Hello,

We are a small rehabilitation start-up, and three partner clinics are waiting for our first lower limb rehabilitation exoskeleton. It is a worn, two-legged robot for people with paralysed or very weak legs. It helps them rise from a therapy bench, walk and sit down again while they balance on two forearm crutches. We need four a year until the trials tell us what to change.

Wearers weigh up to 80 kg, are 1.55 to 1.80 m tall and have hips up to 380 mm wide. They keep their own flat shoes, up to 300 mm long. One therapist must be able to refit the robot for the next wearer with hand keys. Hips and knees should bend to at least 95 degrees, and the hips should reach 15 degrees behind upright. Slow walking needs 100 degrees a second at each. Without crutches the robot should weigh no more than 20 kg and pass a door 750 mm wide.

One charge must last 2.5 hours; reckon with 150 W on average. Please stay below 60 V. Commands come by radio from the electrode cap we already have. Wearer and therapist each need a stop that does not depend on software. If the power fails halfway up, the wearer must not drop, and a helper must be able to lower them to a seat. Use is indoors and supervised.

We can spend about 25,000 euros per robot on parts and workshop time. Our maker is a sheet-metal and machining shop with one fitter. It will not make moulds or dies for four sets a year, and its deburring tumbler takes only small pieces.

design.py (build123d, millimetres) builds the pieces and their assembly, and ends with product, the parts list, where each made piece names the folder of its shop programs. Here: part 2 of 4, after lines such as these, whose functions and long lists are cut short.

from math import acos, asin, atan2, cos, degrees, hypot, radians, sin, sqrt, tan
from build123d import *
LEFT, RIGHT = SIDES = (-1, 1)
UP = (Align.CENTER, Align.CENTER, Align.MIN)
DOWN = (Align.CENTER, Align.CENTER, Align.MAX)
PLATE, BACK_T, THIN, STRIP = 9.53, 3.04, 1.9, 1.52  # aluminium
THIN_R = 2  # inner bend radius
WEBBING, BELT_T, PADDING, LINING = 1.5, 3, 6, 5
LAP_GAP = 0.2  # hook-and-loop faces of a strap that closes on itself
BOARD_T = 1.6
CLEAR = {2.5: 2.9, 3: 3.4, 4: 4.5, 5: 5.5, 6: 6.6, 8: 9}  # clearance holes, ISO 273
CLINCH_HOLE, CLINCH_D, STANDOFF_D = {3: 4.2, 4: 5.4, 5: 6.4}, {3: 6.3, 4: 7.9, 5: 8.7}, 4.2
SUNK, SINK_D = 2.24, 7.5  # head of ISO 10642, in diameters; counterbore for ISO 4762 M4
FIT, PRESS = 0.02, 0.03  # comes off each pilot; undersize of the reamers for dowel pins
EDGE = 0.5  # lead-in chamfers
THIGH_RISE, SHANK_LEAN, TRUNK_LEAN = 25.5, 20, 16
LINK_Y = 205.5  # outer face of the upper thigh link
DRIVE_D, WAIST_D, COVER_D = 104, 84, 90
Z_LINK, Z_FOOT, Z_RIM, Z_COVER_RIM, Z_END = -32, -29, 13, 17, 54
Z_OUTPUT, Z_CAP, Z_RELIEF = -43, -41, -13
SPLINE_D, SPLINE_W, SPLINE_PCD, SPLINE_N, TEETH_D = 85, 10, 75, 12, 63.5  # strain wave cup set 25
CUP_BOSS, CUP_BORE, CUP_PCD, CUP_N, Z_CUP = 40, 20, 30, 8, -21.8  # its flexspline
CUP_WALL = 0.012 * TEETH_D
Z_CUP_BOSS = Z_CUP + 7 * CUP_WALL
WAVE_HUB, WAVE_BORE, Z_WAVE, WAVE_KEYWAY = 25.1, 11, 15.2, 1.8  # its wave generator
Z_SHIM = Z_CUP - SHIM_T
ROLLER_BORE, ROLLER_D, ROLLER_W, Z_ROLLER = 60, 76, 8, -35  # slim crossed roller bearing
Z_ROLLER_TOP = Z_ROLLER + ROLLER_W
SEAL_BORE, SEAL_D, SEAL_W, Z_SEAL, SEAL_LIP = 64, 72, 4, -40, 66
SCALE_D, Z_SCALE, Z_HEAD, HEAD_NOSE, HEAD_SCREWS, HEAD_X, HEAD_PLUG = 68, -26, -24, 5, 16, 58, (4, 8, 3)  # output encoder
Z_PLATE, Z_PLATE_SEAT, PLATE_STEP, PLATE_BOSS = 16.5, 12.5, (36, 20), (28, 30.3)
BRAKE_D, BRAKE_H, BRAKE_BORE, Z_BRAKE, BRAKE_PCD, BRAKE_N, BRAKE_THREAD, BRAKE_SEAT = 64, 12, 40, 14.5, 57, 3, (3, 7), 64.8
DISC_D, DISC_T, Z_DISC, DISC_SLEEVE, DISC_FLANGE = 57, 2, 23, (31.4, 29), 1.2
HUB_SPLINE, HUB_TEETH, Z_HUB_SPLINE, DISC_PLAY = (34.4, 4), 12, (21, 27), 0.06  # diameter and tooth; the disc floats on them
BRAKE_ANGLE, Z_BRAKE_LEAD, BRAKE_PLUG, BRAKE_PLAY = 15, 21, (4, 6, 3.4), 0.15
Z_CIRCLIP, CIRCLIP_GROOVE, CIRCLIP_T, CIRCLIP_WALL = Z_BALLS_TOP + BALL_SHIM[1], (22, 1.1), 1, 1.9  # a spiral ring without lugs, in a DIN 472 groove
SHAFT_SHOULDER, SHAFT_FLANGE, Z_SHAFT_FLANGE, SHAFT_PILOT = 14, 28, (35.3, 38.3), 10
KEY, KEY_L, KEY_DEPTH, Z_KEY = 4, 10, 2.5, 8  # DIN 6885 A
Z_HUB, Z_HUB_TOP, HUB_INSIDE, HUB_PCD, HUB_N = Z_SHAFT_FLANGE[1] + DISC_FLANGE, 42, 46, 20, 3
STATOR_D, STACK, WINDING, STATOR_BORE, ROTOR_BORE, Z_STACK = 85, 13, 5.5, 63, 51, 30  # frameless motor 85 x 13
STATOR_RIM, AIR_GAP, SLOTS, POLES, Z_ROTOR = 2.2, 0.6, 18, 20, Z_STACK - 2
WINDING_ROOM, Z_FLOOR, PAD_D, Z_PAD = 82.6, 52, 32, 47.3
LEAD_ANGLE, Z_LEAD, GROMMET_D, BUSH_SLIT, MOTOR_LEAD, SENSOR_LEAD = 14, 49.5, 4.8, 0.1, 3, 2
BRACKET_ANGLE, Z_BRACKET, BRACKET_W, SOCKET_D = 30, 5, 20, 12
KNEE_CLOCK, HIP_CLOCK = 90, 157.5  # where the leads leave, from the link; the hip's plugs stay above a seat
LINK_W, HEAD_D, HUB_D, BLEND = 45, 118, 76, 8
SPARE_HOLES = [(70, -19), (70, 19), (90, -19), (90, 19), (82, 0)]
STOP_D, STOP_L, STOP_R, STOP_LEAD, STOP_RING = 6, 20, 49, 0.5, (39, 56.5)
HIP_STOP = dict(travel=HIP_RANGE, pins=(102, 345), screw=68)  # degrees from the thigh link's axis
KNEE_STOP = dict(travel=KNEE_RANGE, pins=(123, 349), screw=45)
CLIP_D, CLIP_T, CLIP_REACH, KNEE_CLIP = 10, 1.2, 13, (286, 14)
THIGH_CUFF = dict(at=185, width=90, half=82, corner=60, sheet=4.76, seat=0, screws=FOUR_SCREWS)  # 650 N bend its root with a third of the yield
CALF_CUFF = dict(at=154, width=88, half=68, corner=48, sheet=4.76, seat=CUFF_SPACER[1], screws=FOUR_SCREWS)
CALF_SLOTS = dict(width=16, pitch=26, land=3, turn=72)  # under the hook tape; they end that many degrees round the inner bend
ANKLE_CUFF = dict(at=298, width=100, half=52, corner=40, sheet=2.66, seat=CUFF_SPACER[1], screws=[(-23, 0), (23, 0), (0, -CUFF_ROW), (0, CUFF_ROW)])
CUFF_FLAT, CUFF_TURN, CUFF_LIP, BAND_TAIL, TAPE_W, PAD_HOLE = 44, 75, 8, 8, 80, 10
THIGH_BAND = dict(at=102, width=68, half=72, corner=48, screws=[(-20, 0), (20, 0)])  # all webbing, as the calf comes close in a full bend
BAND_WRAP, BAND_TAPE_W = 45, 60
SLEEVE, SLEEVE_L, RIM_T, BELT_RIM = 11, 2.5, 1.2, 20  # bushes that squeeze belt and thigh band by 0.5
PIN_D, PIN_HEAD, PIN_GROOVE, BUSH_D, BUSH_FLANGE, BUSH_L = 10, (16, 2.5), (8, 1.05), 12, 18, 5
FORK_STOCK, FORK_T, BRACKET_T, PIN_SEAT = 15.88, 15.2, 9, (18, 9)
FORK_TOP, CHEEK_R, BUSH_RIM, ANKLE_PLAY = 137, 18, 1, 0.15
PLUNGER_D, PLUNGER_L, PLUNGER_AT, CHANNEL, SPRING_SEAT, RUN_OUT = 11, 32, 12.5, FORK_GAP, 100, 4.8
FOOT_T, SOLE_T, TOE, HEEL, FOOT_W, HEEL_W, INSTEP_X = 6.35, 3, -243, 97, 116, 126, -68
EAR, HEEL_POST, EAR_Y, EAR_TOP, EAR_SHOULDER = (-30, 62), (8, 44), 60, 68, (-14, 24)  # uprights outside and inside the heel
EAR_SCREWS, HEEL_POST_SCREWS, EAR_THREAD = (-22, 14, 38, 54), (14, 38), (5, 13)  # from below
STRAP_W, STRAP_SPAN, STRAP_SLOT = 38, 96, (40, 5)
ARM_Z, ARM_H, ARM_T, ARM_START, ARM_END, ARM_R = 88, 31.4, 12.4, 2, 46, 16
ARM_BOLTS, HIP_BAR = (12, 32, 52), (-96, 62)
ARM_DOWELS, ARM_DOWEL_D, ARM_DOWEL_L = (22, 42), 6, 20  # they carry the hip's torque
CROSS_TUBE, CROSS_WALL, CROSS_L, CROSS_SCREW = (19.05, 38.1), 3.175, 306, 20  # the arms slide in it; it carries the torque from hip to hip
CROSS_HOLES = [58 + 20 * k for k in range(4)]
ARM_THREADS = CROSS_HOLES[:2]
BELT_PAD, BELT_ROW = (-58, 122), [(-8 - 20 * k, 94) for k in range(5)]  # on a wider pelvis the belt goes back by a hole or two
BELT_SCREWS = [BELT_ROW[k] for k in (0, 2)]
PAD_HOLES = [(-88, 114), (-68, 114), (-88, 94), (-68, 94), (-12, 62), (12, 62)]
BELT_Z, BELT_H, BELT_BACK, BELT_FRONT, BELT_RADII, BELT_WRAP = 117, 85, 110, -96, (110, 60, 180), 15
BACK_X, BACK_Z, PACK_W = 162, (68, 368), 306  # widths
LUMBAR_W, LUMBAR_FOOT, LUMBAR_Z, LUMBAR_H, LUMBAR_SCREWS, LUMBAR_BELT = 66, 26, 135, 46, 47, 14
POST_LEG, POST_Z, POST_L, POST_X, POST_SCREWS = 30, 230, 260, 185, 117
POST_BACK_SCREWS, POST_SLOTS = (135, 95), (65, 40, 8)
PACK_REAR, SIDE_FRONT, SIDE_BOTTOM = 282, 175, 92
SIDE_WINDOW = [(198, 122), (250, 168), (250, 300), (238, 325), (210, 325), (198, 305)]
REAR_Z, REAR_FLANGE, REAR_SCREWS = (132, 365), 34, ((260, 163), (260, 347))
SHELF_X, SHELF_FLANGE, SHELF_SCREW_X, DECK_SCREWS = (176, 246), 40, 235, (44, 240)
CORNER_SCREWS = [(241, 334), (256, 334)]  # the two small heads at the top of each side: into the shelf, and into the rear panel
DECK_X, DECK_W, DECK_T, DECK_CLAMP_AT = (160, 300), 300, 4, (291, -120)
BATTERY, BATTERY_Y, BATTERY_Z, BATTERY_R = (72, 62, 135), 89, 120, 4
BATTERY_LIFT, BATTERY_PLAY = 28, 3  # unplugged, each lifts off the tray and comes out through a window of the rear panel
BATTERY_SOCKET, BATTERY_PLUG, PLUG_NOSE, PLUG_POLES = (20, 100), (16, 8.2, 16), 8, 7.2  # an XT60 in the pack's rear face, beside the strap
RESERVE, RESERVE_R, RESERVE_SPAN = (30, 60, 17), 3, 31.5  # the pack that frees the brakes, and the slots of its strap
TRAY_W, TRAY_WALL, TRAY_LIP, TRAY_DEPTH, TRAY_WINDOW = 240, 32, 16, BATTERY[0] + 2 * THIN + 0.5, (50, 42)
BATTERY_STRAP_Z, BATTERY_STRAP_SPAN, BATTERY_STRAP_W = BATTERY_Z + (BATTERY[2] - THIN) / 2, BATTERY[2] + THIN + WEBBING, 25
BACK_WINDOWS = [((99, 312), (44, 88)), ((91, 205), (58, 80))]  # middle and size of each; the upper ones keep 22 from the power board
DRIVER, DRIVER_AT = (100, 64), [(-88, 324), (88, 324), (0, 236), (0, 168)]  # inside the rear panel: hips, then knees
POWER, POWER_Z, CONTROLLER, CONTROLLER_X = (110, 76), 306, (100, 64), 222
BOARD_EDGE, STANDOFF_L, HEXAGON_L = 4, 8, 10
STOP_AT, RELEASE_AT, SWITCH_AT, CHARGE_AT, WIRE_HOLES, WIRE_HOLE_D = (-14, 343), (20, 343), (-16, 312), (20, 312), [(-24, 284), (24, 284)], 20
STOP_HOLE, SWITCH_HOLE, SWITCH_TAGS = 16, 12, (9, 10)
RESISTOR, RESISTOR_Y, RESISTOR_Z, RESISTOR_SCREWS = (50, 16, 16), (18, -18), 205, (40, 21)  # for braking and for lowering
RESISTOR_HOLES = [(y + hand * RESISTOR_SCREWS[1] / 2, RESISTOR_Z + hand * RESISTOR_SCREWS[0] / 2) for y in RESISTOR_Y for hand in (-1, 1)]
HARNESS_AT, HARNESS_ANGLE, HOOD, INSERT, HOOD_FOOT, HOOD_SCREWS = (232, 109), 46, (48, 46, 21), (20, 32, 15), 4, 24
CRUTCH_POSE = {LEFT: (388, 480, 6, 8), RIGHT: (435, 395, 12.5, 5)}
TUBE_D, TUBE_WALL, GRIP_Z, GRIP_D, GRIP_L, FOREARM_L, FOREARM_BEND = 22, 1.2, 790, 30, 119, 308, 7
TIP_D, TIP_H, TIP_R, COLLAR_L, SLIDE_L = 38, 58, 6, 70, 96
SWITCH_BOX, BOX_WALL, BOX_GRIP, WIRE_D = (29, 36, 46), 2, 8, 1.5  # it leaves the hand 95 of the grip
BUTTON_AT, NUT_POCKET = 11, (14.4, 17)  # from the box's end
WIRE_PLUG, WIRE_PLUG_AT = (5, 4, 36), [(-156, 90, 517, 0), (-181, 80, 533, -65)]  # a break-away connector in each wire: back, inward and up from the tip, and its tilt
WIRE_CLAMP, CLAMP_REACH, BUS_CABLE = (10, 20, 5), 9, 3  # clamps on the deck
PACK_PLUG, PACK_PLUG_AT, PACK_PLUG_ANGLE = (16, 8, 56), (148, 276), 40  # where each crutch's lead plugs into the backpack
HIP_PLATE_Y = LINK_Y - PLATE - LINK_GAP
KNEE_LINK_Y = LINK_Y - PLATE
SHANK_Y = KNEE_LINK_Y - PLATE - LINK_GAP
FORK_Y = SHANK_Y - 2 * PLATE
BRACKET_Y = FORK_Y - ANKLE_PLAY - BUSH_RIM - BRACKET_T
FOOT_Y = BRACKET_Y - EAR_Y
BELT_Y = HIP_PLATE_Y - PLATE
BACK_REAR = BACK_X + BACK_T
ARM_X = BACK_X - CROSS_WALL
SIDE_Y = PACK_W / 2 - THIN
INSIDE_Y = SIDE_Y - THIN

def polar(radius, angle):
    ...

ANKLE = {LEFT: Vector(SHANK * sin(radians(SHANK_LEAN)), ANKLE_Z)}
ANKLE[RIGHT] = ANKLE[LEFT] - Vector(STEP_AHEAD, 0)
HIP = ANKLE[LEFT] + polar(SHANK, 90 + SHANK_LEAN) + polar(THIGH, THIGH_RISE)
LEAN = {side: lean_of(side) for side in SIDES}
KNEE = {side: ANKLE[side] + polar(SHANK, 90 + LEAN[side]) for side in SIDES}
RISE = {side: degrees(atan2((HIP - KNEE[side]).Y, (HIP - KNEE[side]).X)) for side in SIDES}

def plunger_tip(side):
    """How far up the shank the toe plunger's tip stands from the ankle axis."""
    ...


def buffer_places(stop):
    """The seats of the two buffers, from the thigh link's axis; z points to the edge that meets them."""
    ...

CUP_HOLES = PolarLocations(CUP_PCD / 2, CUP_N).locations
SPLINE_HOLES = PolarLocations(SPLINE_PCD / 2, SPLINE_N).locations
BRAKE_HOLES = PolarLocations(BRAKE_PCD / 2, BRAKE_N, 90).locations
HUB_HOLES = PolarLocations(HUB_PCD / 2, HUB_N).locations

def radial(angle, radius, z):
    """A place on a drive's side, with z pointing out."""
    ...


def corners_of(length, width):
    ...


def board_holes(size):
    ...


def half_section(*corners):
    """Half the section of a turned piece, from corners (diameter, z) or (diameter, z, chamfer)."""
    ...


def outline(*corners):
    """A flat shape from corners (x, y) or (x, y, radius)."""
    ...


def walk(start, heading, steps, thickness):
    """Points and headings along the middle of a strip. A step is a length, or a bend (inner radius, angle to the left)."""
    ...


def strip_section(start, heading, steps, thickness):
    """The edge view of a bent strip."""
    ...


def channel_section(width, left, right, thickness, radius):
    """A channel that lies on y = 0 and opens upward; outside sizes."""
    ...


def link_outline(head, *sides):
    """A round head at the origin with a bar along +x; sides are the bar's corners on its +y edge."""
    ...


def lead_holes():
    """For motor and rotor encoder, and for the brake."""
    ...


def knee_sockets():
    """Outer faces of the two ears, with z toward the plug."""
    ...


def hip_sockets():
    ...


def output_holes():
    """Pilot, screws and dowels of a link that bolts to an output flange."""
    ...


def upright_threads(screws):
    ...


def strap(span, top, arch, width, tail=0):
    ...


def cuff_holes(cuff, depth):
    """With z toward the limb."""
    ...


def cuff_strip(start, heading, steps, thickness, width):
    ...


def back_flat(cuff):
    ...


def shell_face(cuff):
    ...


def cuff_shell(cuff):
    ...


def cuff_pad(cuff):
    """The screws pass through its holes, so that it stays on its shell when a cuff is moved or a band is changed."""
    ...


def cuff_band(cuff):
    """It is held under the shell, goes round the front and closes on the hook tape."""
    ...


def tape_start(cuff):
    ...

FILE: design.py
def hook_tape(cuff):
    with BuildPart() as tape:
        extrude(strip_section(tape_start(cuff), -90, [back_flat(cuff) / 2, (cuff["corner"] + cuff["sheet"], -CUFF_TURN)], WEBBING), TAPE_W / 2, both=True)
    return tape.part


def make_thigh_shell():
    return cuff_shell(THIGH_CUFF)


def make_thigh_pad():
    return cuff_pad(THIGH_CUFF)


def make_calf_shell():
    """The band pulls on its inner lip. Three slots lighten the half next to that lip, which is bent least."""
    (x, y), sheet, land = tape_start(CALF_CUFF), CALF_CUFF["sheet"], CALF_SLOTS["land"]
    steps = [back_flat(CALF_CUFF) / 2 - land, (CALF_CUFF["corner"] - WEBBING, -CALF_SLOTS["turn"])]
    slot = cuff_strip((x - (sheet + WEBBING) / 2, y - land), -90, steps, sheet + 2 * WEBBING, CALF_SLOTS["width"])
    with BuildPart() as shell:
        add(cuff_shell(CALF_CUFF))
        with Locations(*[(0, 0, k * CALF_SLOTS["pitch"]) for k in (-1, 0, 1)]):
            add(slot, mode=Mode.SUBTRACT)
    return shell.part


def make_calf_pad():
    return cuff_pad(CALF_CUFF)


def make_calf_band():
    return cuff_band(CALF_CUFF)


def make_calf_tape():
    return hook_tape(CALF_CUFF)


def make_ankle_shell():
    return cuff_shell(ANKLE_CUFF)


def make_ankle_pad():
    return cuff_pad(ANKLE_CUFF)


def make_ankle_band():
    return cuff_band(ANKLE_CUFF)


def make_ankle_tape():
    return hook_tape(ANKLE_CUFF)


def band_end(beyond):
    """Where the thigh band's inner end begins, that far outside its inner face."""
    return -THIGH_BAND["half"] - beyond, -BELT_T - THIGH_BAND["half"] - back_flat(THIGH_BAND) / 2


def make_thigh_band():
    """A loop of loop-faced webbing; it closes at the front, on the hook tape of its inner end."""
    flat, corner, lap = back_flat(THIGH_BAND), (THIGH_BAND["corner"], -90), BELT_T + WEBBING
    steps = [*[flat, corner] * 3, flat + lap, corner, flat, (THIGH_BAND["corner"] + lap, -BAND_WRAP), CUFF_LIP]
    with BuildPart() as band:
        add(cuff_strip(band_end(BELT_T / 2), 90, steps, BELT_T, THIGH_BAND["width"]))
        with Locations(*cuff_holes(THIGH_BAND, 0)):
            Hole(SLEEVE / 2 + 0.1, BELT_T)
    return band.part


def make_thigh_tape():
    steps = [back_flat(THIGH_BAND), (THIGH_BAND["corner"] + BELT_T, -BAND_WRAP)]
    with BuildPart() as tape:
        extrude(strip_section(band_end(BELT_T + WEBBING / 2), 90, steps, WEBBING), BAND_TAPE_W / 2, both=True)
    return tape.part


def make_band_pad():
    """It lies over the thigh band's two screws."""
    with BuildPart() as pad:
        with BuildSketch(Plane.XZ.offset(BELT_T)):
            RectangleRounded(CUFF_FLAT, THIGH_BAND["width"], 6)
        extrude(amount=PADDING)
    return pad.part


def make_belt_bush():
    """Its rim squeezes the webbing, its sleeve takes the screw's preload, and the head lies flush in it."""
    with BuildPart() as bush:
        revolve(half_section((CLEAR[5], -SLEEVE_L), (SLEEVE, -SLEEVE_L, 0.3), (SLEEVE, 0), (BELT_RIM, 0), (BELT_RIM, RIM_T), (5 * SUNK, RIM_T),
                             (CLEAR[5], RIM_T - (5 * SUNK - CLEAR[5]) / 2)), Axis.Z)
    return bush.part


# Pelvis


def make_hip_plate():
    """x runs up the back from the hip axis, y forward. The same plate serves both sides."""
    half, low, high = LINK_W / 2, ARM_Z - ARM_H / 2, ARM_Z + ARM_H / 2
    front, rear, pad = -HIP_BAR[0], -HIP_BAR[1], -BELT_PAD[0]
    with BuildPart() as plate:
        with BuildSketch():
            add(link_outline(HUB_D, (ARM_Z, half, 1)))
            add(outline((low - 20, -half), (low, -half, BLEND), (low, rear, 4), (high, rear, 4), (high, pad, 6), (BELT_PAD[1], pad, 4), (BELT_PAD[1], front, 4),
                        (low + 14, front, 4), (low + 14, pad, 10), (low, pad - 14, 10), (low, half, BLEND), (low - 20, half)))
            add(output_holes(), mode=Mode.SUBTRACT)
        extrude(amount=-PLATE)
        for diameter, places in ((6, [(x, ARM_Z) for x in ARM_BOLTS]), (ARM_DOWEL_D - PRESS, [(x, ARM_Z) for x in ARM_DOWELS]), (5, BELT_SCREWS), (CLEAR[4], PAD_HOLES)):
            with Locations(*[(z, -x) for x, z in places]):
                Hole(diameter / 2)
    return plate.part


def arm_outline():
    """x to the rear and y outward, from the middle of the hip axis."""
    outer, front = HIP_PLATE_Y + ARM_T, ARM_X - ARM_T
    return outline((ARM_START, HIP_PLATE_Y), (front, HIP_PLATE_Y, ARM_R), (front, ARM_END, 3), (ARM_X, ARM_END, 3), (ARM_X, outer, ARM_R + ARM_T), (ARM_START, outer, 4))


def make_side_arm():
    with BuildPart() as arm:
        extrude(arm_outline(), ARM_H / 2, both=True)
        for diameter, places in ((CLEAR[6], ARM_BOLTS), (ARM_DOWEL_D + FIT, ARM_DOWELS)):
            with Locations(*[Pos(x, HIP_PLATE_Y) * Rot(90, 0, 0) for x in places]):
                Hole(diameter / 2, ARM_T)
        with Locations(*[Pos(ARM_X, y) * Rot(0, 90, 0) for y in ARM_THREADS]):
            Hole(6 / 2, ARM_T)
    return arm.part


def cross_holes(places):
    """On the tube's rear face, to both sides."""
    return [Pos(CROSS_TUBE[0] / 2, hand * y) * Rot(0, 90, 0) for hand in (-1, 1) for y in places]


def make_cross_tube():
    with BuildPart() as cross:
        with BuildSketch(Plane.XZ):
            Rectangle(*CROSS_TUBE)
            Rectangle(*[side - 2 * CROSS_WALL for side in CROSS_TUBE], mode=Mode.SUBTRACT)
        extrude(amount=CROSS_L / 2, both=True)
        with Locations(*cross_holes(CROSS_HOLES)):
            Hole(CLEAR[6] / 2, CROSS_WALL)
        with Locations(*cross_holes([CROSS_SCREW])):
            Hole(CLEAR[5] / 2)
    return cross.part


def make_back_plate():
    """x across the wearer, y up the back. It is closed in front of the power board."""
    with BuildPart() as plate:
        with BuildSketch():
            with Locations((0, sum(BACK_Z) / 2)):
                RectangleRounded(PACK_W, BACK_Z[1] - BACK_Z[0], 8)
            for hand in (-1, 1):
                with Locations(*[(hand * y, ARM_Z) for y in CROSS_HOLES]):
                    Circle(CLEAR[6] / 2, mode=Mode.SUBTRACT)
                with Locations((hand * BATTERY_Y, BATTERY_STRAP_Z)):
                    with GridLocations(0, BATTERY_STRAP_SPAN, 1, 2):
                        RectangleRounded(BATTERY_STRAP_W + 2, STRAP_SLOT[1], 1, mode=Mode.SUBTRACT)
                for (y, z), size in BACK_WINDOWS:
                    with Locations((hand * y, z)):
                        RectangleRounded(*size, 12, mode=Mode.SUBTRACT)
                with Locations((hand * CROSS_SCREW, ARM_Z), (hand * LUMBAR_SCREWS, LUMBAR_Z), *[(hand * POST_BACK_SCREWS[0], POST_Z + way * POST_BACK_SCREWS[1]) for way in (-1, 1)]):
                    Circle(CLEAR[5] / 2, mode=Mode.SUBTRACT)
            with Locations(*RESISTOR_HOLES):
                Circle(3 / 2, mode=Mode.SUBTRACT)
            with Locations((0, POWER_Z)):
                with Locations(*board_holes(POWER)):
                    Circle(CLEAR[3] / 2, mode=Mode.SUBTRACT)
        extrude(amount=BACK_T)
    return plate.part


def make_lumbar_bracket():
    """A hat section between back plate and belt: x to the rear, from the hip axis."""
    corner, depth = THIN_R + THIN, BACK_X - BELT_BACK
    foot, leg = LUMBAR_FOOT - THIN_R, depth - 2 * corner
    steps = [foot, (THIN_R, 90), leg, (THIN_R, -90), LUMBAR_W - 2 * corner, (THIN_R, -90), leg, (THIN_R, 90), foot]
    with BuildPart() as bracket:
        extrude(strip_section((BACK_X - THIN / 2, -LUMBAR_W / 2 - LUMBAR_FOOT), 90, steps, THIN), LUMBAR_H / 2, both=True)
        for diameter, y in ((CLEAR[5], LUMBAR_SCREWS), (CLINCH_HOLE[5], LUMBAR_BELT)):
            with Locations(*[Plane.YZ.offset(BACK_X) * Pos(hand * y, 0) for hand in (-1, 1)]):
                Hole(diameter / 2)
    return bracket.part


def belt_half(inset):
    """From the middle of the back to the front of a side, for a layer whose inner face lies that far inside the hip plates."""
    back = BELT_RADII[0]
    return [BELT_Y - back, (back - inset, 90), BELT_BACK - back - BELT_FRONT]


def belt_turn():
    _, hip, belly = BELT_RADII
    return [(hip - BELT_T, 60), (belly - BELT_T, 30)]


def belt_front():
    """Where the inner end's flat front begins, on the middle of the webbing."""
    return walk((BELT_BACK - BELT_T / 2, 0), 90, [*belt_half(BELT_T), *belt_turn()], BELT_T)[-1][0]


def lap_start(radius, thickness):
    """The tip of a layer that lies round the belly's curve with that inner radius."""
    return belt_front() + polar(BELT_RADII[2] - BELT_T / 2, 0) + polar(radius + thickness / 2, 180 - BELT_WRAP), -90 - BELT_WRAP


def make_belt():
    """Loop-faced webbing; at the front it closes on the hook tape of its inner end."""
    (flat, corner, side), turn, front = belt_half(BELT_T), belt_turn(), 2 * belt_front().Y
    belly, lap = turn[1][0], BELT_T + WEBBING
    steps = [(belly + lap, BELT_WRAP), front, *turn[::-1], side + lap, corner, 2 * flat, corner, side, *turn, front, (belly - lap, BELT_WRAP)]
    with BuildPart() as belt:
        extrude(strip_section(*lap_start(belly + lap, BELT_T), steps, BELT_T), BELT_H / 2, both=True)
        with Locations(*[Plane.XZ * Pos(x, z - BELT_Z) for x, z in BELT_ROW]):
            Hole(SLEEVE / 2 + 0.1)
        with Locations(*[Plane.YZ.offset(BELT_BACK) * Pos(hand * LUMBAR_BELT, LUMBAR_Z - BELT_Z) for hand in (-1, 1)]):
            Hole(SLEEVE / 2 + 0.1, BELT_T)
    return belt.part


def make_belt_tape():
    """180 square centimetres of hooks hold 1800 N; both hips at their peak pull with 1030."""
    belly = BELT_RADII[2]
    steps = [(belly, BELT_WRAP), 2 * belt_front().Y, (belly - BELT_T - WEBBING, BELT_WRAP)]
    with BuildPart() as tape:
        extrude(strip_section(*lap_start(belly, WEBBING), steps, WEBBING), TAPE_W / 2, both=True)
    return tape.part


def make_belt_pad():
    """It lines back and sides, over the screws. It is sewn on along its top edge, and folds up when the belt is reset."""
    flat, corner, side = belt_half(BELT_T + LINING)
    with BuildPart() as pad:
        extrude(strip_section((BELT_FRONT, BELT_T + LINING / 2 - BELT_Y), 0, [side, corner, 2 * flat, corner, side], LINING), BELT_H / 2, both=True)
    return pad.part


# Backpack


def make_pack_post():
    """A slotted angle: x to the rear, y outward, the origin at its outer corner."""
    leg = POST_LEG - THIN - THIN_R
    with BuildPart() as post:
        extrude(strip_section((THIN / 2, -POST_LEG), 90, [leg, (THIN_R, -90), leg], THIN), POST_L / 2, both=True)
        with BuildSketch(Plane.XZ):
            with Locations((POST_X - BACK_REAR, 0)):
                with GridLocations(0, POST_SLOTS[0], 1, 3):
                    SlotOverall(*POST_SLOTS[1:], rotation=90)
                with GridLocations(0, 2 * POST_SCREWS, 1, 2):
                    Circle(CLEAR[5] / 2)
        extrude(amount=THIN, mode=Mode.SUBTRACT)
        with Locations(*[Plane.YZ * Pos(POST_BACK_SCREWS[0] - PACK_W / 2, way * POST_BACK_SCREWS[1]) for way in (-1, 1)]):
            Hole(CLINCH_HOLE[5] / 2)
    return post.part


def hood_screws():
    return [Vector(HARNESS_AT) + polar(hand * HOOD_SCREWS / 2, HARNESS_ANGLE + 90) for hand in (-1, 1)]


SHELF_SCREWS = [(x, POST_Z + POST_SCREWS) for x in (POST_X, SHELF_SCREW_X)]
POST_FOOT_SCREW = (POST_X, POST_Z - POST_SCREWS)


def make_pack_side():
    with BuildPart() as side:
        with BuildSketch():
            add(outline((SIDE_FRONT, SIDE_BOTTOM + 8, 3), (210, SIDE_BOTTOM + 8, 10), (220, SIDE_BOTTOM, 10), (252, SIDE_BOTTOM, 10), (PACK_REAR, REAR_Z[0], 15),
                        (PACK_REAR, BACK_Z[1], 6), (SIDE_FRONT, BACK_Z[1], 3)))
            add(outline(*[(x, z, 5) for x, z in SIDE_WINDOW]), mode=Mode.SUBTRACT)
        extrude(amount=THIN)
        for diameter, places in ((CLEAR[5], [*SHELF_SCREWS, *REAR_SCREWS]), (CLEAR[3], CORNER_SCREWS), (CLINCH_HOLE[5], [POST_FOOT_SCREW]), (CLINCH_HOLE[4], hood_screws())):
            with Locations(*places):
                Hole(diameter / 2)
    return side.part


def make_rear_panel():
    """x across the wearer, y forward from the outer face, z up the back."""
    with BuildPart() as panel:
        extrude(Pos(Z=REAR_Z[0]) * channel_section(2 * INSIDE_Y, REAR_FLANGE, REAR_FLANGE, THIN, THIN_R), REAR_Z[1] - REAR_Z[0], dir=(0, 0, 1))
        with BuildSketch(Plane.XZ):
            with Locations(*DRIVER_AT):
                with Locations(*board_holes(DRIVER)):
                    Circle(STANDOFF_D / 2)
                with GridLocations(14, 0, 5, 1):
                    SlotOverall(DRIVER[1] - 10, 8, rotation=90)  # air passes behind each driver
            with Locations(*[(hand * BATTERY_Y, BATTERY_Z + BATTERY_LIFT + BATTERY[2] / 2) for hand in (-1, 1)]):
                RectangleRounded(*[side + 2 * BATTERY_PLAY for side in BATTERY[1:]], BATTERY_R)
            for diameter, places in ((STOP_HOLE + 0.2, [STOP_AT]), (SWITCH_HOLE + 0.2, [SWITCH_AT, CHARGE_AT, RELEASE_AT]), (WIRE_HOLE_D, WIRE_HOLES)):
                with Locations(*places):
                    Circle(diameter / 2)
        extrude(amount=-THIN, mode=Mode.SUBTRACT)
        for size, places in ((5, REAR_SCREWS), (3, CORNER_SCREWS[1:])):
            with Locations(*[Plane.YZ * Pos(PACK_REAR - x, z) for x, z in places]):
                Hole(CLINCH_HOLE[size] / 2)
    return panel.part


def deck_screws():
    return [Pos(sum(SHELF_X) / 2, 0) * hole for hole in corners_of(*DECK_SCREWS)]


def make_pack_shelf():
    """x to the rear from the hip axis, z = 0 on top."""
    section = Plane.YZ.offset(SHELF_X[0]) * Rot(0, 0, 180) * channel_section(2 * INSIDE_Y, SHELF_FLANGE, SHELF_FLANGE, THIN, THIN_R)
    with BuildPart() as shelf:
        extrude(section, SHELF_X[1] - SHELF_X[0], dir=(1, 0, 0))
        with BuildSketch():
            with Locations((sum(SHELF_X) / 2, 0)):
                RectangleRounded(DECK_SCREWS[0] + 2, DECK_SCREWS[1] - 30, 10)
            with Locations(*deck_screws()):
                Circle(CLINCH_HOLE[4] / 2)
        extrude(amount=-THIN, mode=Mode.SUBTRACT)
        for size, places in ((5, SHELF_SCREWS), (3, CORNER_SCREWS[:1])):
            with Locations(*[Plane.XZ * Pos(x, z - BACK_Z[1]) for x, z in places]):
                Hole(CLINCH_HOLE[size] / 2)
    return shelf.part


def controller_holes():
    return [Pos(CONTROLLER_X, 0) * Rot(0, 0, 90) * hole for hole in board_holes(CONTROLLER)]


DECK_WIRE_Y = CONTROLLER[0] / 2 + 30


def make_deck():
    with BuildPart() as deck:
        with BuildSketch():
            with Locations((sum(DECK_X) / 2, 0)):
                RectangleRounded(DECK_X[1] - DECK_X[0], DECK_W, 8)
        extrude(amount=DECK_T)
        for diameter, places in ((CLEAR[4], [*deck_screws(), Pos(DECK_CLAMP_AT)]), (CLEAR[3], controller_holes()), (WIRE_HOLE_D, [(sum(SHELF_X) / 2, DECK_WIRE_Y)])):
            with Locations(*places):
                Hole(diameter / 2)
    return deck.part


def make_battery_tray():
    """x to the rear from the back plate, y up from its underside."""
    with BuildPart() as tray:
        extrude(Pos(TRAY_DEPTH / 2, 0) * channel_section(TRAY_DEPTH, TRAY_WALL, TRAY_LIP, THIN, THIN_R), TRAY_W / 2, both=True)
        with Locations(*[Plane.YZ * Pos(LUMBAR_Z - BATTERY_Z + THIN, hand * LUMBAR_SCREWS) for hand in (-1, 1)]):
            Hole(CLINCH_HOLE[5] / 2, THIN)
        with BuildSketch(Plane.XZ):
            with Locations((TRAY_DEPTH / 2, 0)):
                with GridLocations(0, 2 * BATTERY_Y, 1, 2):
                    RectangleRounded(*TRAY_WINDOW, 10)
                with GridLocations(RESERVE_SPAN, 0, 2, 1):
                    RectangleRounded(STRAP_SLOT[1], BATTERY_STRAP_W + 2, 1)
        extrude(amount=-THIN, mode=Mode.SUBTRACT)
    return tray.part


def make_battery_strap():
    return strap(BATTERY_STRAP_SPAN, BACK_T + TRAY_DEPTH + 2 * WEBBING + LAP_GAP, THIN + THIN_R, BATTERY_STRAP_W)


def make_reserve_strap():
    return strap(RESERVE_SPAN, THIN + RESERVE[2] + 2 * WEBBING + LAP_GAP, RESERVE_R, BATTERY_STRAP_W)


def board(size):
    with BuildPart() as bare:
        with BuildSketch():
            RectangleRounded(*size, 2)
        extrude(amount=BOARD_T)
        with Locations(*board_holes(size)):
            Hole(3.2 / 2)
    return bare.part


def make_driver_board():
    return board(DRIVER)


def make_power_board():
    return board(POWER)


def make_controller_board():
    return board(CONTROLLER)


def box_face(way):
    """On the switch box's underside (1) or top (-1), with z pointing out."""
    return Pos(way * SWITCH_BOX[2] / 2, 0, -BUTTON_AT) * Rot(0, 90 * way, 0)


def make_switch_box():
    """It caps the crutch grip, with the button on top, under the thumb of a hand that bears on the grip. z runs along the grip, to its end at z = 0; x points down."""
    length, width, height = SWITCH_BOX
    with BuildPart() as box:
        Box(height, width, length, align=DOWN)
        fillet(box.edges().filter_by(Axis.Z), 8)
        fillet(box.edges().group_by(Axis.Z)[-1], 3)
        fillet(box.edges().group_by(Axis.Z)[0], 1.5)
        with Locations((0, 0, -BOX_WALL)):
            Cylinder(GRIP_D / 2 - 2, length, align=DOWN, mode=Mode.SUBTRACT)
        with Locations((0, 0, BOX_GRIP - length)):
            Cylinder(GRIP_D / 2 + 0.15, BOX_GRIP, align=DOWN, mode=Mode.SUBTRACT)
        with Locations(box_face(-1) * Pos(Z=-BOX_WALL)):
            Box(*NUT_POCKET[::-1], height / 2, align=DOWN, mode=Mode.SUBTRACT)  # it keeps the button's nut from turning
            Hole(SWITCH_HOLE / 2 + 0.2, BOX_WALL)
        with Locations(box_face(1)):
            Hole(GROMMET_D / 2, height / 2)
    return box.part


# Bought parts


def tube(outer, inner, low, high):
    with BuildPart() as ring:
        with Locations((0, 0, low)):
            Cylinder(outer / 2, high - low, align=UP)
            if inner:
                Hole(inner / 2)
    return ring.part


def screw(name):
    """ISO 4762, ISO 7380 or ISO 10642, by its name."""
    standard, size = name.split(" M")
    d, length = map(float, size.split("x"))
    shank = [(0, -length), (d, -length, 0.1 * d)]
    with BuildPart() as body:
        if standard == "ISO4762":
            head, top, key = {2.5: 4.5, 3: 5.5, 4: 7, 5: 8.5, 6: 10}[d], d, 0.8 * d
            revolve(half_section(*shank, (d, 0), (head, 0), (head, top, 0.1 * d), (0, top)), Axis.Z)
        elif standard == "ISO7380":
            head, top, key = {3: 5.7, 4: 7.6, 5: 9.5, 6: 10.5, 8: 14}[d], 0.55 * d, 0.62 * d
            with BuildSketch(Plane.XZ):
                with BuildLine():
                    Polyline((0.42 * d, top), (0, top), (0, -length), (0.4 * d, -length), (d / 2, 0.1 * d - length), (d / 2, 0), (head / 2, 0), (head / 2, 0.08 * d))
                    RadiusArc((0.42 * d, top), (head / 2, 0.08 * d), 0.6 * head)
                make_face()
            revolve(axis=Axis.Z)
        else:
            top, key = 0, 0.62 * d
            revolve(half_section(*shank, (d, (1 - SUNK) * d / 2), (SUNK * d, 0), (0, 0)), Axis.Z)
        with BuildSketch(Plane.XY.offset(top)):
            RegularPolygon(key / 2, 6, major_radius=False)
        extrude(amount=-0.42 * d, mode=Mode.SUBTRACT)
    return body.part


def clinch_nut(size):
    height = min(size / 2, 2)
    with BuildPart() as nut:
        revolve(half_section((size, -0.9), (CLINCH_HOLE[size], -0.9), (CLINCH_HOLE[size], 0), (CLINCH_D[size], 0), (CLINCH_D[size], height), (size, height)), Axis.Z)
    return nut.part


def dowel(d, length):
    with BuildPart() as pin:
        revolve(half_section((0, 0), (d, 0, 0.1 * d), (d, length, 0.05 * d), (0, length)), Axis.Z)
    return pin.part


def hexagon(across, bore, low, high):
    with BuildPart() as nut:
        with BuildSketch(Plane.XY.offset(low)):
            RegularPolygon(across / 2, 6, major_radius=False)
            Circle(bore / 2, mode=Mode.SUBTRACT)
        extrude(amount=high - low)
    return nut.part


def make_circular_spline():
    with BuildPart() as ring:
        revolve(half_section((1.002 * TEETH_D, 0), (SPLINE_D, 0, 0.8), (SPLINE_D, SPLINE_W, 0.8), (1.002 * TEETH_D, SPLINE_W)), Axis.Z)
        with Locations(*SPLINE_HOLES):
            Hole(CLEAR[4] / 2)
    return ring.part

def make_flexspline():
    d, t = 0.993 * TEETH_D, CUP_WALL
    with BuildPart() as cup:
        revolve(half_section((CUP_BORE, Z_CUP), (CUP_BOSS, Z_CUP), (CUP_BOSS, Z_CUP + t / 2), (d - 8 * t, Z_CUP + t / 2), (d - t, Z_CUP + 4 * t), (d - t, -t), (d, 0), (d, SPLINE_W),
                             (d - 3 * t, SPLINE_W), (d - 3 * t, Z_CUP + 4.5 * t), (d - 9 * t, Z_CUP + 1.5 * t), (CUP_BOSS, Z_CUP + 1.5 * t), (CUP_BOSS, Z_CUP_BOSS), (CUP_BORE, Z_CUP_BOSS)), Axis.Z)
        with Locations(*CUP_HOLES):
            Hole(CLEAR[4] / 2)
    return cup.part


def make_wave_generator():
    ball, track, top = 0.07 * TEETH_D, 0.82 * TEETH_D, SPLINE_W - 0.3
    with BuildPart() as plug:
        revolve(half_section((WAVE_BORE, 0), (0.95 * TEETH_D, 0), (0.95 * TEETH_D, top), (track + 0.8 * ball, top), (track + 0.8 * ball, SPLINE_W / 2), (track - 0.8 * ball, SPLINE_W / 2),
                             (track - 0.8 * ball, top), (WAVE_HUB, top), (WAVE_HUB, Z_WAVE), (WAVE_BORE, Z_WAVE)), Axis.Z)
        with Locations((0, 0, SPLINE_W / 2)):
            with PolarLocations(track / 2, 23):
                Sphere(ball / 2)
        Box(KEY, WAVE_BORE / 2 + WAVE_KEYWAY, Z_WAVE, align=(Align.CENTER, Align.MIN, Align.MIN), mode=Mode.SUBTRACT)
    return plug.part


def roller_ring(outer):
    track, ridge, middle = (ROLLER_BORE + ROLLER_D) / 2, 2.2, Z_ROLLER + ROLLER_W / 2
    race, seat = (track + 0.5, ROLLER_D) if outer else (track - 0.5, ROLLER_BORE)
    foot = race if outer else track
    row = [(foot, middle + ridge), (foot + 2 * ridge, middle), (foot, middle - ridge)]
    with BuildPart() as ring:
        revolve(half_section((race, Z_ROLLER), (seat, Z_ROLLER, EDGE), (seat, Z_ROLLER_TOP, EDGE), (race, Z_ROLLER_TOP),
                             *(row if outer else [(race, middle + ridge), *row, (race, middle - ridge)])), Axis.Z)
    return ring.part


def make_lip_seal():
    top = Z_SEAL + SEAL_W
    with BuildPart() as seal:
        revolve(half_section((SEAL_BORE + 1, Z_SEAL), (SEAL_D, Z_SEAL), (SEAL_D, top), (SEAL_D - 2, top), (SEAL_D - 2, Z_SEAL + 1), (SEAL_BORE + 2.5, Z_SEAL + 1),
                             (SEAL_BORE + 2, top - 0.5), (SEAL_BORE, top - 0.7), (SEAL_BORE, top - 1.5)), Axis.Z)
    return seal.part


def o_ring(bore, cord):
    with BuildPart() as ring:
        Torus((bore + cord) / 2, cord / 2)
    return ring.part


def make_friction_shim():
    with BuildPart() as shim:
        add(tube(CUP_BOSS - 1, CUP_BORE + 0.2, Z_SHIM, Z_CUP))
        with Locations(*CUP_HOLES):
            Hole(CLEAR[4] / 2, -Z_SHIM)
    return shim.part


def make_circlip():
    outer = CIRCLIP_GROOVE[0] / 2
    with BuildPart() as ring:
        with BuildSketch(Plane.XY.offset(Z_CIRCLIP)):
            Circle(outer)
            Circle(outer - CIRCLIP_WALL, mode=Mode.SUBTRACT)
            Rectangle(5, 2 * outer, align=(Align.CENTER, Align.MAX), mode=Mode.SUBTRACT)
        extrude(amount=CIRCLIP_T)
    return ring.part


def make_brake_body():
    top, room, (low, high) = Z_BRAKE + BRAKE_H, DISC_D + 1, (Z_DISC - 0.1, Z_DISC + DISC_T + 0.1)
    with BuildPart() as body:
        revolve(half_section((PLATE_STEP[0], Z_BRAKE, 0.3), (BRAKE_D, Z_BRAKE, 0.3), (BRAKE_D, top, 0.3), (BRAKE_BORE, top), (BRAKE_BORE, high), (room, high), (room, low), (PLATE_STEP[0], low)), Axis.Z)
        with Locations(*[Pos(Z=Z_BRAKE) * hole for hole in BRAKE_HOLES]):
            Hole(BRAKE_THREAD[0] / 2, BRAKE_THREAD[1])
        with Locations(Rot(0, 0, BRAKE_ANGLE) * Pos(BRAKE_D / 2, 0, Z_BRAKE_LEAD)):
            Box(2 * BRAKE_PLUG[0], *BRAKE_PLUG[1:])  # keyed plug of its lead
    return body.part


def brake_spline(play):
    with BuildSketch() as spline:
        Circle(DISC_SLEEVE[0] / 2 + play)
        with PolarLocations(DISC_SLEEVE[0] / 2, HUB_TEETH):
            Rectangle(HUB_SPLINE[0] - DISC_SLEEVE[0] + 2 * play, HUB_SPLINE[1] + play)
    return spline.sketch


def make_brake_hub():
    """Its flange is clamped between rotor shaft and rotor hub; its splines stand 2 past the disc on either side."""
    (outer, inner), seat, (low, high) = DISC_SLEEVE, Z_SHAFT_FLANGE[1], Z_HUB_SPLINE
    with BuildPart() as hub:
        extrude(Pos(Z=low) * brake_spline(0), high - low)
        Hole(inner / 2)
        revolve(half_section((inner, high), (outer, high), (outer, Z_HUB), (SHAFT_PILOT, Z_HUB), (SHAFT_PILOT, seat), (inner, seat)), Axis.Z)
        with Locations(*HUB_HOLES):
            Hole(CLEAR[3] / 2)
    return hub.part


def make_brake_disc():
    """It slides on the hub's splines, so that both linings grip, however worn, and neither drags."""
    with BuildPart() as disc:
        with BuildSketch(Plane.XY.offset(Z_DISC)):
            Circle(DISC_D / 2)
            add(brake_spline(DISC_PLAY), mode=Mode.SUBTRACT)
        extrude(amount=DISC_T)
    return disc.part


def make_e_clip():
    with BuildPart() as clip:
        with BuildSketch():
            Circle(8)
            Circle(PIN_GROOVE[0] / 2, mode=Mode.SUBTRACT)
            Polygon((2, -3.3), (9, -4.5), (9, 4.5), (2, 3.3), align=None, mode=Mode.SUBTRACT)
        extrude(amount=1)
    return clip.part


def make_key():
    with BuildPart() as key:
        with BuildSketch():
            SlotOverall(KEY_L, KEY)
        extrude(amount=KEY)
    return key.part


def make_stator_stack():
    with BuildPart() as stack:
        add(tube(STATOR_D, STATOR_BORE, 0, STACK))
        with PolarLocations(STATOR_BORE / 2, SLOTS):
            Box(2.4, 1.2, STACK, align=UP, mode=Mode.SUBTRACT)  # slot mouths
    return stack.part


def make_stator_windings():
    outer, inner = STATOR_D - 2 * STATOR_RIM, STATOR_BORE + 2.6
    with BuildPart() as windings:
        for base, end in ((0, -WINDING), (STACK, STACK + WINDING)):
            revolve(half_section((inner, base), (outer, base), (outer, end, 0.3 * WINDING), (inner, end, 0.3 * WINDING)), Axis.Z)
            with Locations((0, 0, end)):
                with PolarLocations((outer + inner) / 4, SLOTS):
                    Box(outer - inner, 0.5 + STATOR_D / 150, 1.5 * WINDING, mode=Mode.SUBTRACT)  # between the coils
    return windings.part


def make_magnet_ring():
    outer, overhang = STATOR_BORE - 2 * AIR_GAP, Z_STACK - Z_ROTOR
    with BuildPart() as rotor:
        add(tube(outer, ROTOR_BORE, -overhang, STACK + overhang))
        with Locations((0, 0, -overhang)):
            with PolarLocations(outer / 2, POLES):
                Box(0.55 * (outer - ROTOR_BORE), 0.5, STACK + 2 * overhang, align=UP, mode=Mode.SUBTRACT)  # between the magnets
    return rotor.part


def make_read_head():
    with BuildPart() as head:
        with BuildSketch(Plane.XY.offset(Z_HEAD)):
            with Locations((HEAD_X - 6, 0)):
                RectangleRounded(12, HEAD_SCREWS + 12, 2)
            Circle(DRIVE_D / 2, mode=Mode.SUBTRACT)
        extrude(amount=4.5, both=True)
        with Locations(radial(0, HEAD_X, Z_HEAD)):
            Cylinder((HEAD_NOSE - 0.1) / 2, HEAD_X - SCALE_D / 2 - 0.3, align=DOWN)
            with GridLocations(0, HEAD_SCREWS, 1, 2):
                Hole(CLEAR[3] / 2)
        with Locations((HEAD_X - 2.5, 0, Z_HEAD + 4.5)):
            Box(*HEAD_PLUG, align=UP)  # keyed plug of its lead
    return head.part


def make_grommet():
    bore, hole = 15, WIRE_HOLE_D
    with BuildPart() as grommet:
        revolve(half_section((bore, -THIN - 3, 0.5), (hole - 1, -THIN - 3), (hole + 1, -THIN - 0.4), (hole + 1, -THIN), (hole, -THIN), (hole, 0), (hole + 5, 0), (hole + 5, 2, 1), (bore, 2, 0.8)), Axis.Z)
    return grommet.part


def make_hexagon_standoff():
    across = 5.5
    with BuildPart() as standoff:
        Cylinder(0.59 * across, HEXAGON_L, align=UP)
        chamfer(standoff.edges().filter_by(GeomType.CIRCLE), 0.08 * across)
        with BuildSketch():
            RegularPolygon(across / 2, 6, major_radius=False, rotation=30)
        extrude(amount=HEXAGON_L, mode=Mode.INTERSECT)
        Hole(3 / 2)
    return standoff.part


def lead_bush(bore):
    """It is slit along one side, and is wrapped round a lead that is already through the hole."""
    d = GROMMET_D + 0.2
    with BuildPart() as bush:
        revolve(half_section((bore, -3.5), (d, -3.5, 0.4), (d, 0), (d + 2, 0), (d + 2, 1.5, 0.6), (bore, 1.5)), Axis.Z)
        Box(d, BUSH_SLIT, 2 * d, align=(Align.MIN, Align.CENTER, Align.CENTER), mode=Mode.SUBTRACT)
    return bush.part


SOCKET_BACK, PLUG_L = 10, 26


def make_socket():
    """The leads' crimp contacts click in from its back, and come out again with the maker's tool."""
    with BuildPart() as socket:
        revolve(half_section((0, -SOCKET_BACK), (SOCKET_D, -SOCKET_BACK, EDGE), (SOCKET_D, 0), (15, 0), (15, 1.5, EDGE), (9, 1.5), (9, -6), (0, -6)), Axis.Z)
        with Locations((4.5, 0, 1.5)):
            Box(1.6, 1.6, 6, align=DOWN, mode=Mode.SUBTRACT)  # keyway
    return socket.part


def make_plug():
    """Its nose is a sprung collet, which grips in the socket."""
    with BuildPart() as plug:
        revolve(half_section((0, -6), (9.03, -6, 0.3), (9.03, 1.5), (12.5, 1.5, EDGE), (12.5, 16, EDGE), (11, 16), (11, 20), (7, PLUG_L), (0, PLUG_L)), Axis.Z)
        with Locations((4.4, 0, 1.5)):
            Box(1.4, 1.5, 5, align=DOWN)  # key
    return plug.part


def make_bush():
    with BuildPart() as bush:
        revolve(half_section((PIN_D, BUSH_RIM - BUSH_L), (BUSH_D, BUSH_RIM - BUSH_L, 0.3), (BUSH_D, 0), (BUSH_FLANGE, 0), (BUSH_FLANGE, BUSH_RIM), (PIN_D, BUSH_RIM)), Axis.Z)
    return bush.part


def make_cable_clip():
    """The cables run along z; the screw stands at x = CLIP_REACH."""
    fall = degrees(asin((CLIP_D / 2 - CLIP_T - 1) / (CLIP_D / 2 + CLIP_T + 1)))
    steps = [CLIP_REACH + 5, (CLIP_D / 2, -270 - fall), (0.98, 90 + fall)]
    start = ((CLIP_REACH + 5, CLIP_T / 2), 180)
    with BuildPart() as clip:
        extrude(strip_section(*start, [*steps, CLIP_REACH + 5 - walk(*start, steps, CLIP_T)[-1][0].X], CLIP_T), 5, both=True)
        with Locations(Plane.XZ * Pos(CLIP_REACH, 0)):
            Hole(2.2)
    return clip.part


def block(size, radius):
    with BuildPart() as body:
        Box(*size, align=UP)
        fillet(body.edges(), radius)
    return body.part


BATTERY_PORT = Pos(BATTERY[0] / 2, *BATTERY_SOCKET) * Rot(0, 90, 0)


def plug_nose():
    """The two bevelled corners key it."""
    x, y = BATTERY_PLUG[0] / 2 - 1, BATTERY_PLUG[1] / 2 - 1
    return outline((-x, -y), (x - 2, -y), (x, 2 - y), (x, y - 2), (x - 2, y), (-x, y))


def make_battery():
    """It has no leads: its contacts lie sunk in a socket."""
    with BuildPart() as battery:
        add(block(BATTERY, BATTERY_R))
        extrude(BATTERY_PORT * plug_nose(), PLUG_NOSE, dir=(-1, 0, 0), mode=Mode.SUBTRACT)
    return battery.part


def make_battery_plug():
    with BuildPart() as plug:
        Box(*BATTERY_PLUG, align=UP)
        fillet(plug.edges().filter_by(Axis.Z), 1.5)
        extrude(plug_nose(), PLUG_NOSE - 0.5, dir=(0, 0, -1))
    return plug.part


def make_hood(feet):
    """The red hood of the harness connector; the fixed one stands on two feet."""
    with BuildPart() as hood:
        add(Pos(Z=HOOD_FOOT) * block(HOOD, 5))
        if feet:
            with GridLocations(0, HOOD_SCREWS, 1, 2):
                Cylinder(4.5, HOOD_FOOT + 1, align=UP)
                Hole(CLEAR[4] / 2)
    return hood.part


def wire_plug(size, poles):
    with BuildPart() as plug:
        add(block(size, 1))
        with GridLocations(2.5, 0, poles, 1):
            Hole(WIRE_D / 2 + 0.05)
    return plug.part


def wire_clamp(width, height):
    """The screw stands at the origin; the lead runs along x."""
    with BuildPart() as clamp:
        with BuildSketch():
            with Locations((0, CLAMP_REACH / 2)):
                RectangleRounded(*WIRE_CLAMP[:2], 2)
            Circle(CLEAR[4] / 2, mode=Mode.SUBTRACT)
        extrude(amount=WIRE_CLAMP[2])
        with Locations((0, CLAMP_REACH)):
            Box(WIRE_CLAMP[0], width, height, align=UP, mode=Mode.SUBTRACT)
    return clamp.part


def make_insert(pins):
    """The white body of the harness connector; the plug's keyed nose enters the socket."""
    nose = (INSERT[0] / 2, INSERT[1] - 8, INSERT[2] - 6)
    with BuildPart() as insert:
        Box(*INSERT)
        fillet(insert.edges().filter_by(Axis.X), 2)
        with Locations(((-3 if pins else 1) * INSERT[0] / 4, 0, 0)):
            Box(*nose, mode=Mode.ADD if pins else Mode.SUBTRACT)
            with Locations((0, 5, nose[2] / 2)):
                Box(nose[0], 3, 2, mode=Mode.ADD if pins else Mode.SUBTRACT)
    return insert.part


def make_resistor():
    length, width, height = RESISTOR
    with BuildPart() as resistor:
        Box(width, length, height, align=UP)
        with Locations(*[(hand * RESISTOR_SCREWS[1] / 2, hand * RESISTOR_SCREWS[0] / 2) for hand in (-1, 1)]):
            Box(9, 10, 2, align=UP)
            Hole(3.2 / 2)
        with Locations(*[(hand * RESISTOR_SCREWS[1] / 2, hand * RESISTOR_SCREWS[0] / 2, 2) for hand in (-1, 1)]):
            Cylinder(3.2, height, align=UP, mode=Mode.SUBTRACT)
        with Locations((0, 0, height / 2)):
            Cylinder(1, length + 20, rotation=(90, 0, 0))  # terminals
    return resistor.part


def make_stop_body():
    with BuildPart() as body:
        revolve(half_section((0, -9.5), (STOP_HOLE, -9.5), (STOP_HOLE, 0), (20, 0), (20, 5, 1), (13.4, 5), (13.4, 0), (0, 0)), Axis.Z)
    return body.part


def make_stop_head():
    with BuildPart() as head:
        add(tube(30, 0, 13, 27))
        fillet(head.edges().group_by(Axis.Z)[-1], 7)
        add(tube(13.1, 0, 4.2, 14))
    return head.part


def make_stop_contacts():
    with BuildPart() as contacts:
        with Locations((0, 0, -9.5)):
            Box(20, 20, 18.5, align=DOWN)
            fillet(contacts.edges().filter_by(Axis.Z), 2)
            with GridLocations(8.8, 13.3, 2, 2):
                Box(2.8, 0.5, 24.5, align=DOWN)
    return contacts.part


def make_main_switch():
    with BuildPart() as switch:
        add(tube(SWITCH_HOLE, 0, 0, 11))
        Box(29, 20, 18, align=DOWN)
        with GridLocations(*SWITCH_TAGS, 3, 2):
            Box(0.8, 6.3, 27, align=DOWN)
        with Locations(Pos(Z=9) * Rot(0, 8, 0)):
            Cone(2, 3, 19, align=UP)  # the lever has to be pulled out before it moves
    return switch.part


def make_button():
    with BuildPart() as body:
        revolve(half_section((0, -18), (10, -18), (10, -12), (SWITCH_HOLE, -12), (SWITCH_HOLE, 0), (14, 0), (14, 1.5, 0.8), (9, 1.5), (9, 3.5, 0.5), (0, 3.5)), Axis.Z)
        with GridLocations(5, 0, 2, 1):
            with Locations((0, 0, -18)):
                Box(0.5, 2.2, 5, align=DOWN)
    return body.part


# The forearm crutch stands on z = 0; its grip points to -x
FOREARM = Pos(Z=GRIP_Z) * Rot(0, FOREARM_BEND, 0)


def make_crutch_tube():
    with BuildPart() as shaft:
        with BuildLine():
            FilletPolyline((0, 0, 12), (0, 0, GRIP_Z), (FOREARM * Pos(Z=FOREARM_L - SLIDE_L)).position, radius=150)
        with BuildSketch(Plane.XY.offset(12)):
            Circle(TUBE_D / 2)
            Circle(TUBE_D / 2 - TUBE_WALL, mode=Mode.SUBTRACT)
        sweep()
    return shaft.part


SLIDE_D = TUBE_D - 2 * TUBE_WALL - 0.1  # the bright tube that sets the cuff's height


def make_crutch_tip():
    with BuildPart() as tip:
        revolve(half_section((0, 0), (TIP_D, 0), (TIP_D, 18), (TIP_D - 8, 30), (TIP_D - 10, TIP_H, 2), (TUBE_D, TIP_H), (TUBE_D, 12), (0, 12)), Axis.Z)
        fillet(tip.edges().group_by(Axis.Z)[0], TIP_R)
    return tip.part


def make_crutch_grip():
    with BuildPart() as grip:
        with Locations(Pos(Z=GRIP_Z) * Rot(0, -90, 0)):
            Cylinder(GRIP_D / 2, GRIP_L, align=UP)
        add(tube(GRIP_D + 1, 0, GRIP_Z - 18, GRIP_Z + 18))
        add(tube(TUBE_D + 0.6, 0, GRIP_Z - 20, GRIP_Z), mode=Mode.SUBTRACT)
        add(FOREARM * tube(TUBE_D + 0.6, 0, -2, 24), mode=Mode.SUBTRACT)
    return grip.part


def make_crutch_cuff():
    with BuildPart() as cuff:
        add(tube(TUBE_D + 9, 0, FOREARM_L - 48, FOREARM_L))
        fillet(cuff.edges().group_by(Axis.Z)[-1], 8)
        with BuildPart():
            with Locations((-TUBE_D / 2 - 42, 0, FOREARM_L - 16)):
                Cylinder(41, 40)
                Cylinder(38, 40, mode=Mode.SUBTRACT)
            with BuildSketch(Plane.XZ):
                with Locations((-30, FOREARM_L - 16)):
                    RectangleRounded(84, 40, 16)
            extrude(amount=50, both=True, mode=Mode.INTERSECT)
        add(tube(SLIDE_D, 0, FOREARM_L - 48, FOREARM_L - 8), mode=Mode.SUBTRACT)
    return cuff.part


# Places


def link_frame(point, angle, side, y):
    """x points along the given angle (from +x toward +z), z away from the wearer."""
    way = polar(1, angle)
    return Plane(origin=(point.X, side * y, point.Y), x_dir=(way.X, 0, way.Y), z_dir=(0, side, 0)).location


def facing(point, way):
    return Plane(origin=point, z_dir=way).location


def spots(frames, holes, z=0, turn=Location()):
    """The same holes on each frame."""
    return [frame * Pos(Z=z) * (hole if isinstance(hole, Location) else Pos(hole)) * turn for frame in frames for hole in holes]


def along(xs):
    return [(x, 0) for x in xs]


def cuff_frame(link, cuff, z, rear):
    return link * Plane(origin=(cuff["at"], 0, z), x_dir=(0, rear, 0), z_dir=(rear, 0, 0)).location


def crutch_frame(side):
    x, y, forward, inward = CRUTCH_POSE[side]
    tilt = acos(cos(radians(forward)) * cos(radians(inward)))
    lift = TIP_R * (1 - cos(tilt)) + (TIP_D / 2 - TIP_R) * sin(tilt)  # it stands on the rim of its tip
    return Pos(x, side * y, lift) * Rot(side * inward, -forward, 0)


OVER = Rot(180, 0, 0)
HAND = {LEFT: OVER, RIGHT: Location()}
TRUNK = Pos(HIP.X, 0, HIP.Y) * Rot(0, -TRUNK_LEAN, 0)
BACK, REAR, TOP = TRUNK * Plane.YZ.offset(BACK_X).location, TRUNK * Plane.YZ.offset(PACK_REAR).location, TRUNK * Pos(Z=BACK_Z[1])
UPPER_THIGHS = [link_frame(HIP, RISE[s] + 180, s, LINK_Y) for s in SIDES]
LOWER_THIGHS = [link_frame(KNEE[s], RISE[s], s, KNEE_LINK_Y) for s in SIDES]
SHANKS = [link_frame(KNEE[s], LEAN[s] - 90, s, SHANK_Y) for s in SIDES]
FORKS = [link_frame(ANKLE[s], LEAN[s] + 90, s, FORK_Y) for s in SIDES]
BRACKETS = [link_frame(ANKLE[s], -90, s, BRACKET_Y) for s in SIDES]
FEET = [Pos(ANKLE[s].X, s * FOOT_Y, 0) for s in SIDES]
CRUTCHES = [crutch_frame(s) for s in SIDES]
BOXES = [crutch * Pos(BOX_GRIP - GRIP_L - SWITCH_BOX[0], 0, GRIP_Z) * Rot(0, 90, 0) * OVER for crutch in CRUTCHES]
PLUNGERS = [fork * Pos(plunger_tip(s), s * PLUNGER_AT, -CHANNEL / 2) * Rot(0, 90, 0) for s, fork in zip(SIDES, FORKS)]

# The four drives: left hip, right hip, left knee, right knee
HOUSINGS = [link * Rot(0, 0, -s * clock) * Pos(Z=-Z_LINK) for links, clock in ((UPPER_THIGHS, HIP_CLOCK), (LOWER_THIGHS, KNEE_CLOCK)) for s, link in zip(SIDES, links)]
OUTPUTS = [link_frame(HIP, 90 + TRUNK_LEAN, s, LINK_Y - Z_LINK) for s in SIDES] + [shank * Pos(Z=-Z_OUTPUT) for shank in SHANKS]
PLUG_BRACKETS = [housing * Pos(Z=Z_BRACKET) * HAND[-s] for s, housing in zip(SIDES * 2, HOUSINGS)]
SOCKETS = spots(PLUG_BRACKETS[:2], hip_sockets()) + spots(PLUG_BRACKETS[2:], knee_sockets())
MOTOR_EXITS, SENSOR_EXITS = [[housing * radial(hand * s * LEAD_ANGLE, COVER_D / 2, Z_LEAD) for s, housing in zip(SIDES * 2, HOUSINGS)] for hand in (1, -1)]
BRAKE_EXITS = spots(HOUSINGS, lead_holes()[2:])
MOTORS = [housing * Pos(Z=Z_STACK) for housing in HOUSINGS]
SENSORS = [housing * Pos(Z=Z_PAD) * OVER for housing in HOUSINGS]
STOPS = [(link * Pos(Z=-1.5 * PLATE) * HAND[-s], stop) for links, stop in ((UPPER_THIGHS, HIP_STOP), (LOWER_THIGHS, KNEE_STOP)) for s, link in zip(SIDES, links)]
UNDER_STOPS = [link * Pos(Z=-2 * PLATE) for link in UPPER_THIGHS + LOWER_THIGHS]
STOP_PINS = [face * Pos(polar(STOP_R, -s * angle)) * Pos(Z=2 * PLATE) * OVER for s, face, (_, stop) in zip(SIDES * 2, UNDER_STOPS, STOPS) for angle in stop["pins"]]
STOP_SCREWS = [face * Pos(polar(STOP_R, -s * stop["screw"])) * OVER for s, face, (_, stop) in zip(SIDES * 2, UNDER_STOPS, STOPS)]
BUFFERS = [sector * place for sector, stop in STOPS for place in buffer_places(stop)]
GUARDS = spots(OUTPUTS, [(0, 0)], Z_OUTPUT - PLATE)

THIGH_CUFFS, THIGH_BANDS = [[cuff_frame(link, cuff, -PLATE, s) for s, link in zip(SIDES, LOWER_THIGHS)] for cuff in (THIGH_CUFF, THIGH_BAND)]
CALF_CUFFS = [cuff_frame(link, CALF_CUFF, -2 * PLATE, -s) for s, link in zip(SIDES, SHANKS)]
ANKLE_CUFFS = [cuff_frame(link, ANKLE_CUFF, -2 * PLATE - FORK_T, -s) for s, link in zip(SIDES, SHANKS)]
CUFFS = [(cuff, frame) for cuff, frames in ((THIGH_CUFF, THIGH_CUFFS), (CALF_CUFF, CALF_CUFFS), (ANKLE_CUFF, ANKLE_CUFFS)) for frame in frames]
CUFF_SCREWS = [frame * hole for cuff, frame in CUFFS for hole in cuff_holes(cuff, shell_face(cuff))]
CUFF_SPACERS = [frame * hole for cuff, frame in CUFFS[2:] for hole in cuff_holes(cuff, 0)]
CLIPS = [link * Pos(x, -s * y, 0) * Rot(0, 0, 90 * s) * Rot(90, 0, 0) * Pos(X=-CLIP_REACH) for s, link in zip(SIDES, UPPER_THIGHS) for x, y in (KNEE_CLIP, SPARE_HOLES[3])]
SLEEVE_X, SLEEVE_Y, SLEEVE_Z, SLEEVE_D = (152, 212), 30, 14, 12.5
EARS, HEEL_POSTS = [[foot * Pos(Y=hand * s * (EAR_Y - PLATE / 2)) * Plane.XZ.location for s, foot in zip(SIDES, FEET)] for hand in (1, -1)]
UPRIGHT_SCREWS = [frame * hole * Pos(Z=FOOT_T) for ear, post in zip(EARS, HEEL_POSTS) for frame, screws in ((ear, EAR_SCREWS), (post, HEEL_POST_SCREWS)) for hole in upright_threads(screws)]

DRIVERS = [REAR * Pos(*at, -STANDOFF_L) * OVER * Rot(0, 0, turn) for at, turn in zip(DRIVER_AT, (0, 180, 180, 0))]  # each with its motor plug toward its grommet
POWER_BOARD = BACK * Pos(0, POWER_Z, BACK_T + HEXAGON_L)
CONTROLLER_BOARD = TOP * Pos(CONTROLLER_X, 0, DECK_T + HEXAGON_L) * Rot(0, 0, 90)
BUTTONS, WIRE_EXITS = [[box * box_face(way) for box in BOXES] for way in (-1, 1)]
BATTERIES = [TRUNK * Pos(BACK_REAR + THIN + BATTERY[0] / 2, s * BATTERY_Y, BATTERY_Z) for s in SIDES]
BATTERY_PLUGS = spots(BATTERIES, [BATTERY_PORT])
RESERVE_SEAT = TRUNK * Pos(BACK_REAR + TRAY_DEPTH / 2, 0, BATTERY_Z)
RESISTORS = [BACK * Pos(y, RESISTOR_Z, BACK_T) for y in RESISTOR_Y]
WIRE_PLUGS = [Pos(crutch.position) * Pos(x, -s * y, z) * Rot(0, tilt, 0) for s, crutch in zip(SIDES, CRUTCHES) for x, y, z, tilt in WIRE_PLUG_AT]
PACK_PLUGS = [TRUNK * link_frame(Vector(PACK_PLUG_AT), PACK_PLUG_ANGLE, s, PACK_W / 2 + PACK_PLUG[1] + 4) * Rot(0, 90, 90 * s) for s in SIDES]
WIRE_CLAMPS = [TOP * screw_at * Pos(Z=DECK_T) * Rot(0, 0, 90 + 90 * s) for s, screw_at in zip(SIDES, deck_screws())]
DECK_CLAMP = TOP * Pos(*DECK_CLAMP_AT, DECK_T) * Rot(0, 0, 180)
HARNESSES = [TRUNK * link_frame(Vector(HARNESS_AT), HARNESS_ANGLE + 180, s, SIDE_Y) for s in SIDES]
INSERT_Z, PLUG_HOOD_X = HOOD_FOOT + HOOD[2] / 2, HOOD[0] + 2 * INSERT[0]


def sideways(places, y):
    """Places (x, z) on both sides of the trunk, with z pointing out."""
    return [TRUNK * facing((x, s * y, z), (0, s, 0)) for s in SIDES for x, z in places]


POST_HOLES = [(s * POST_BACK_SCREWS[0], POST_Z + way * POST_BACK_SCREWS[1]) for s in SIDES for way in (-1, 1)]
LUMBAR_HOLES = [(s * LUMBAR_SCREWS, LUMBAR_Z) for s in SIDES]
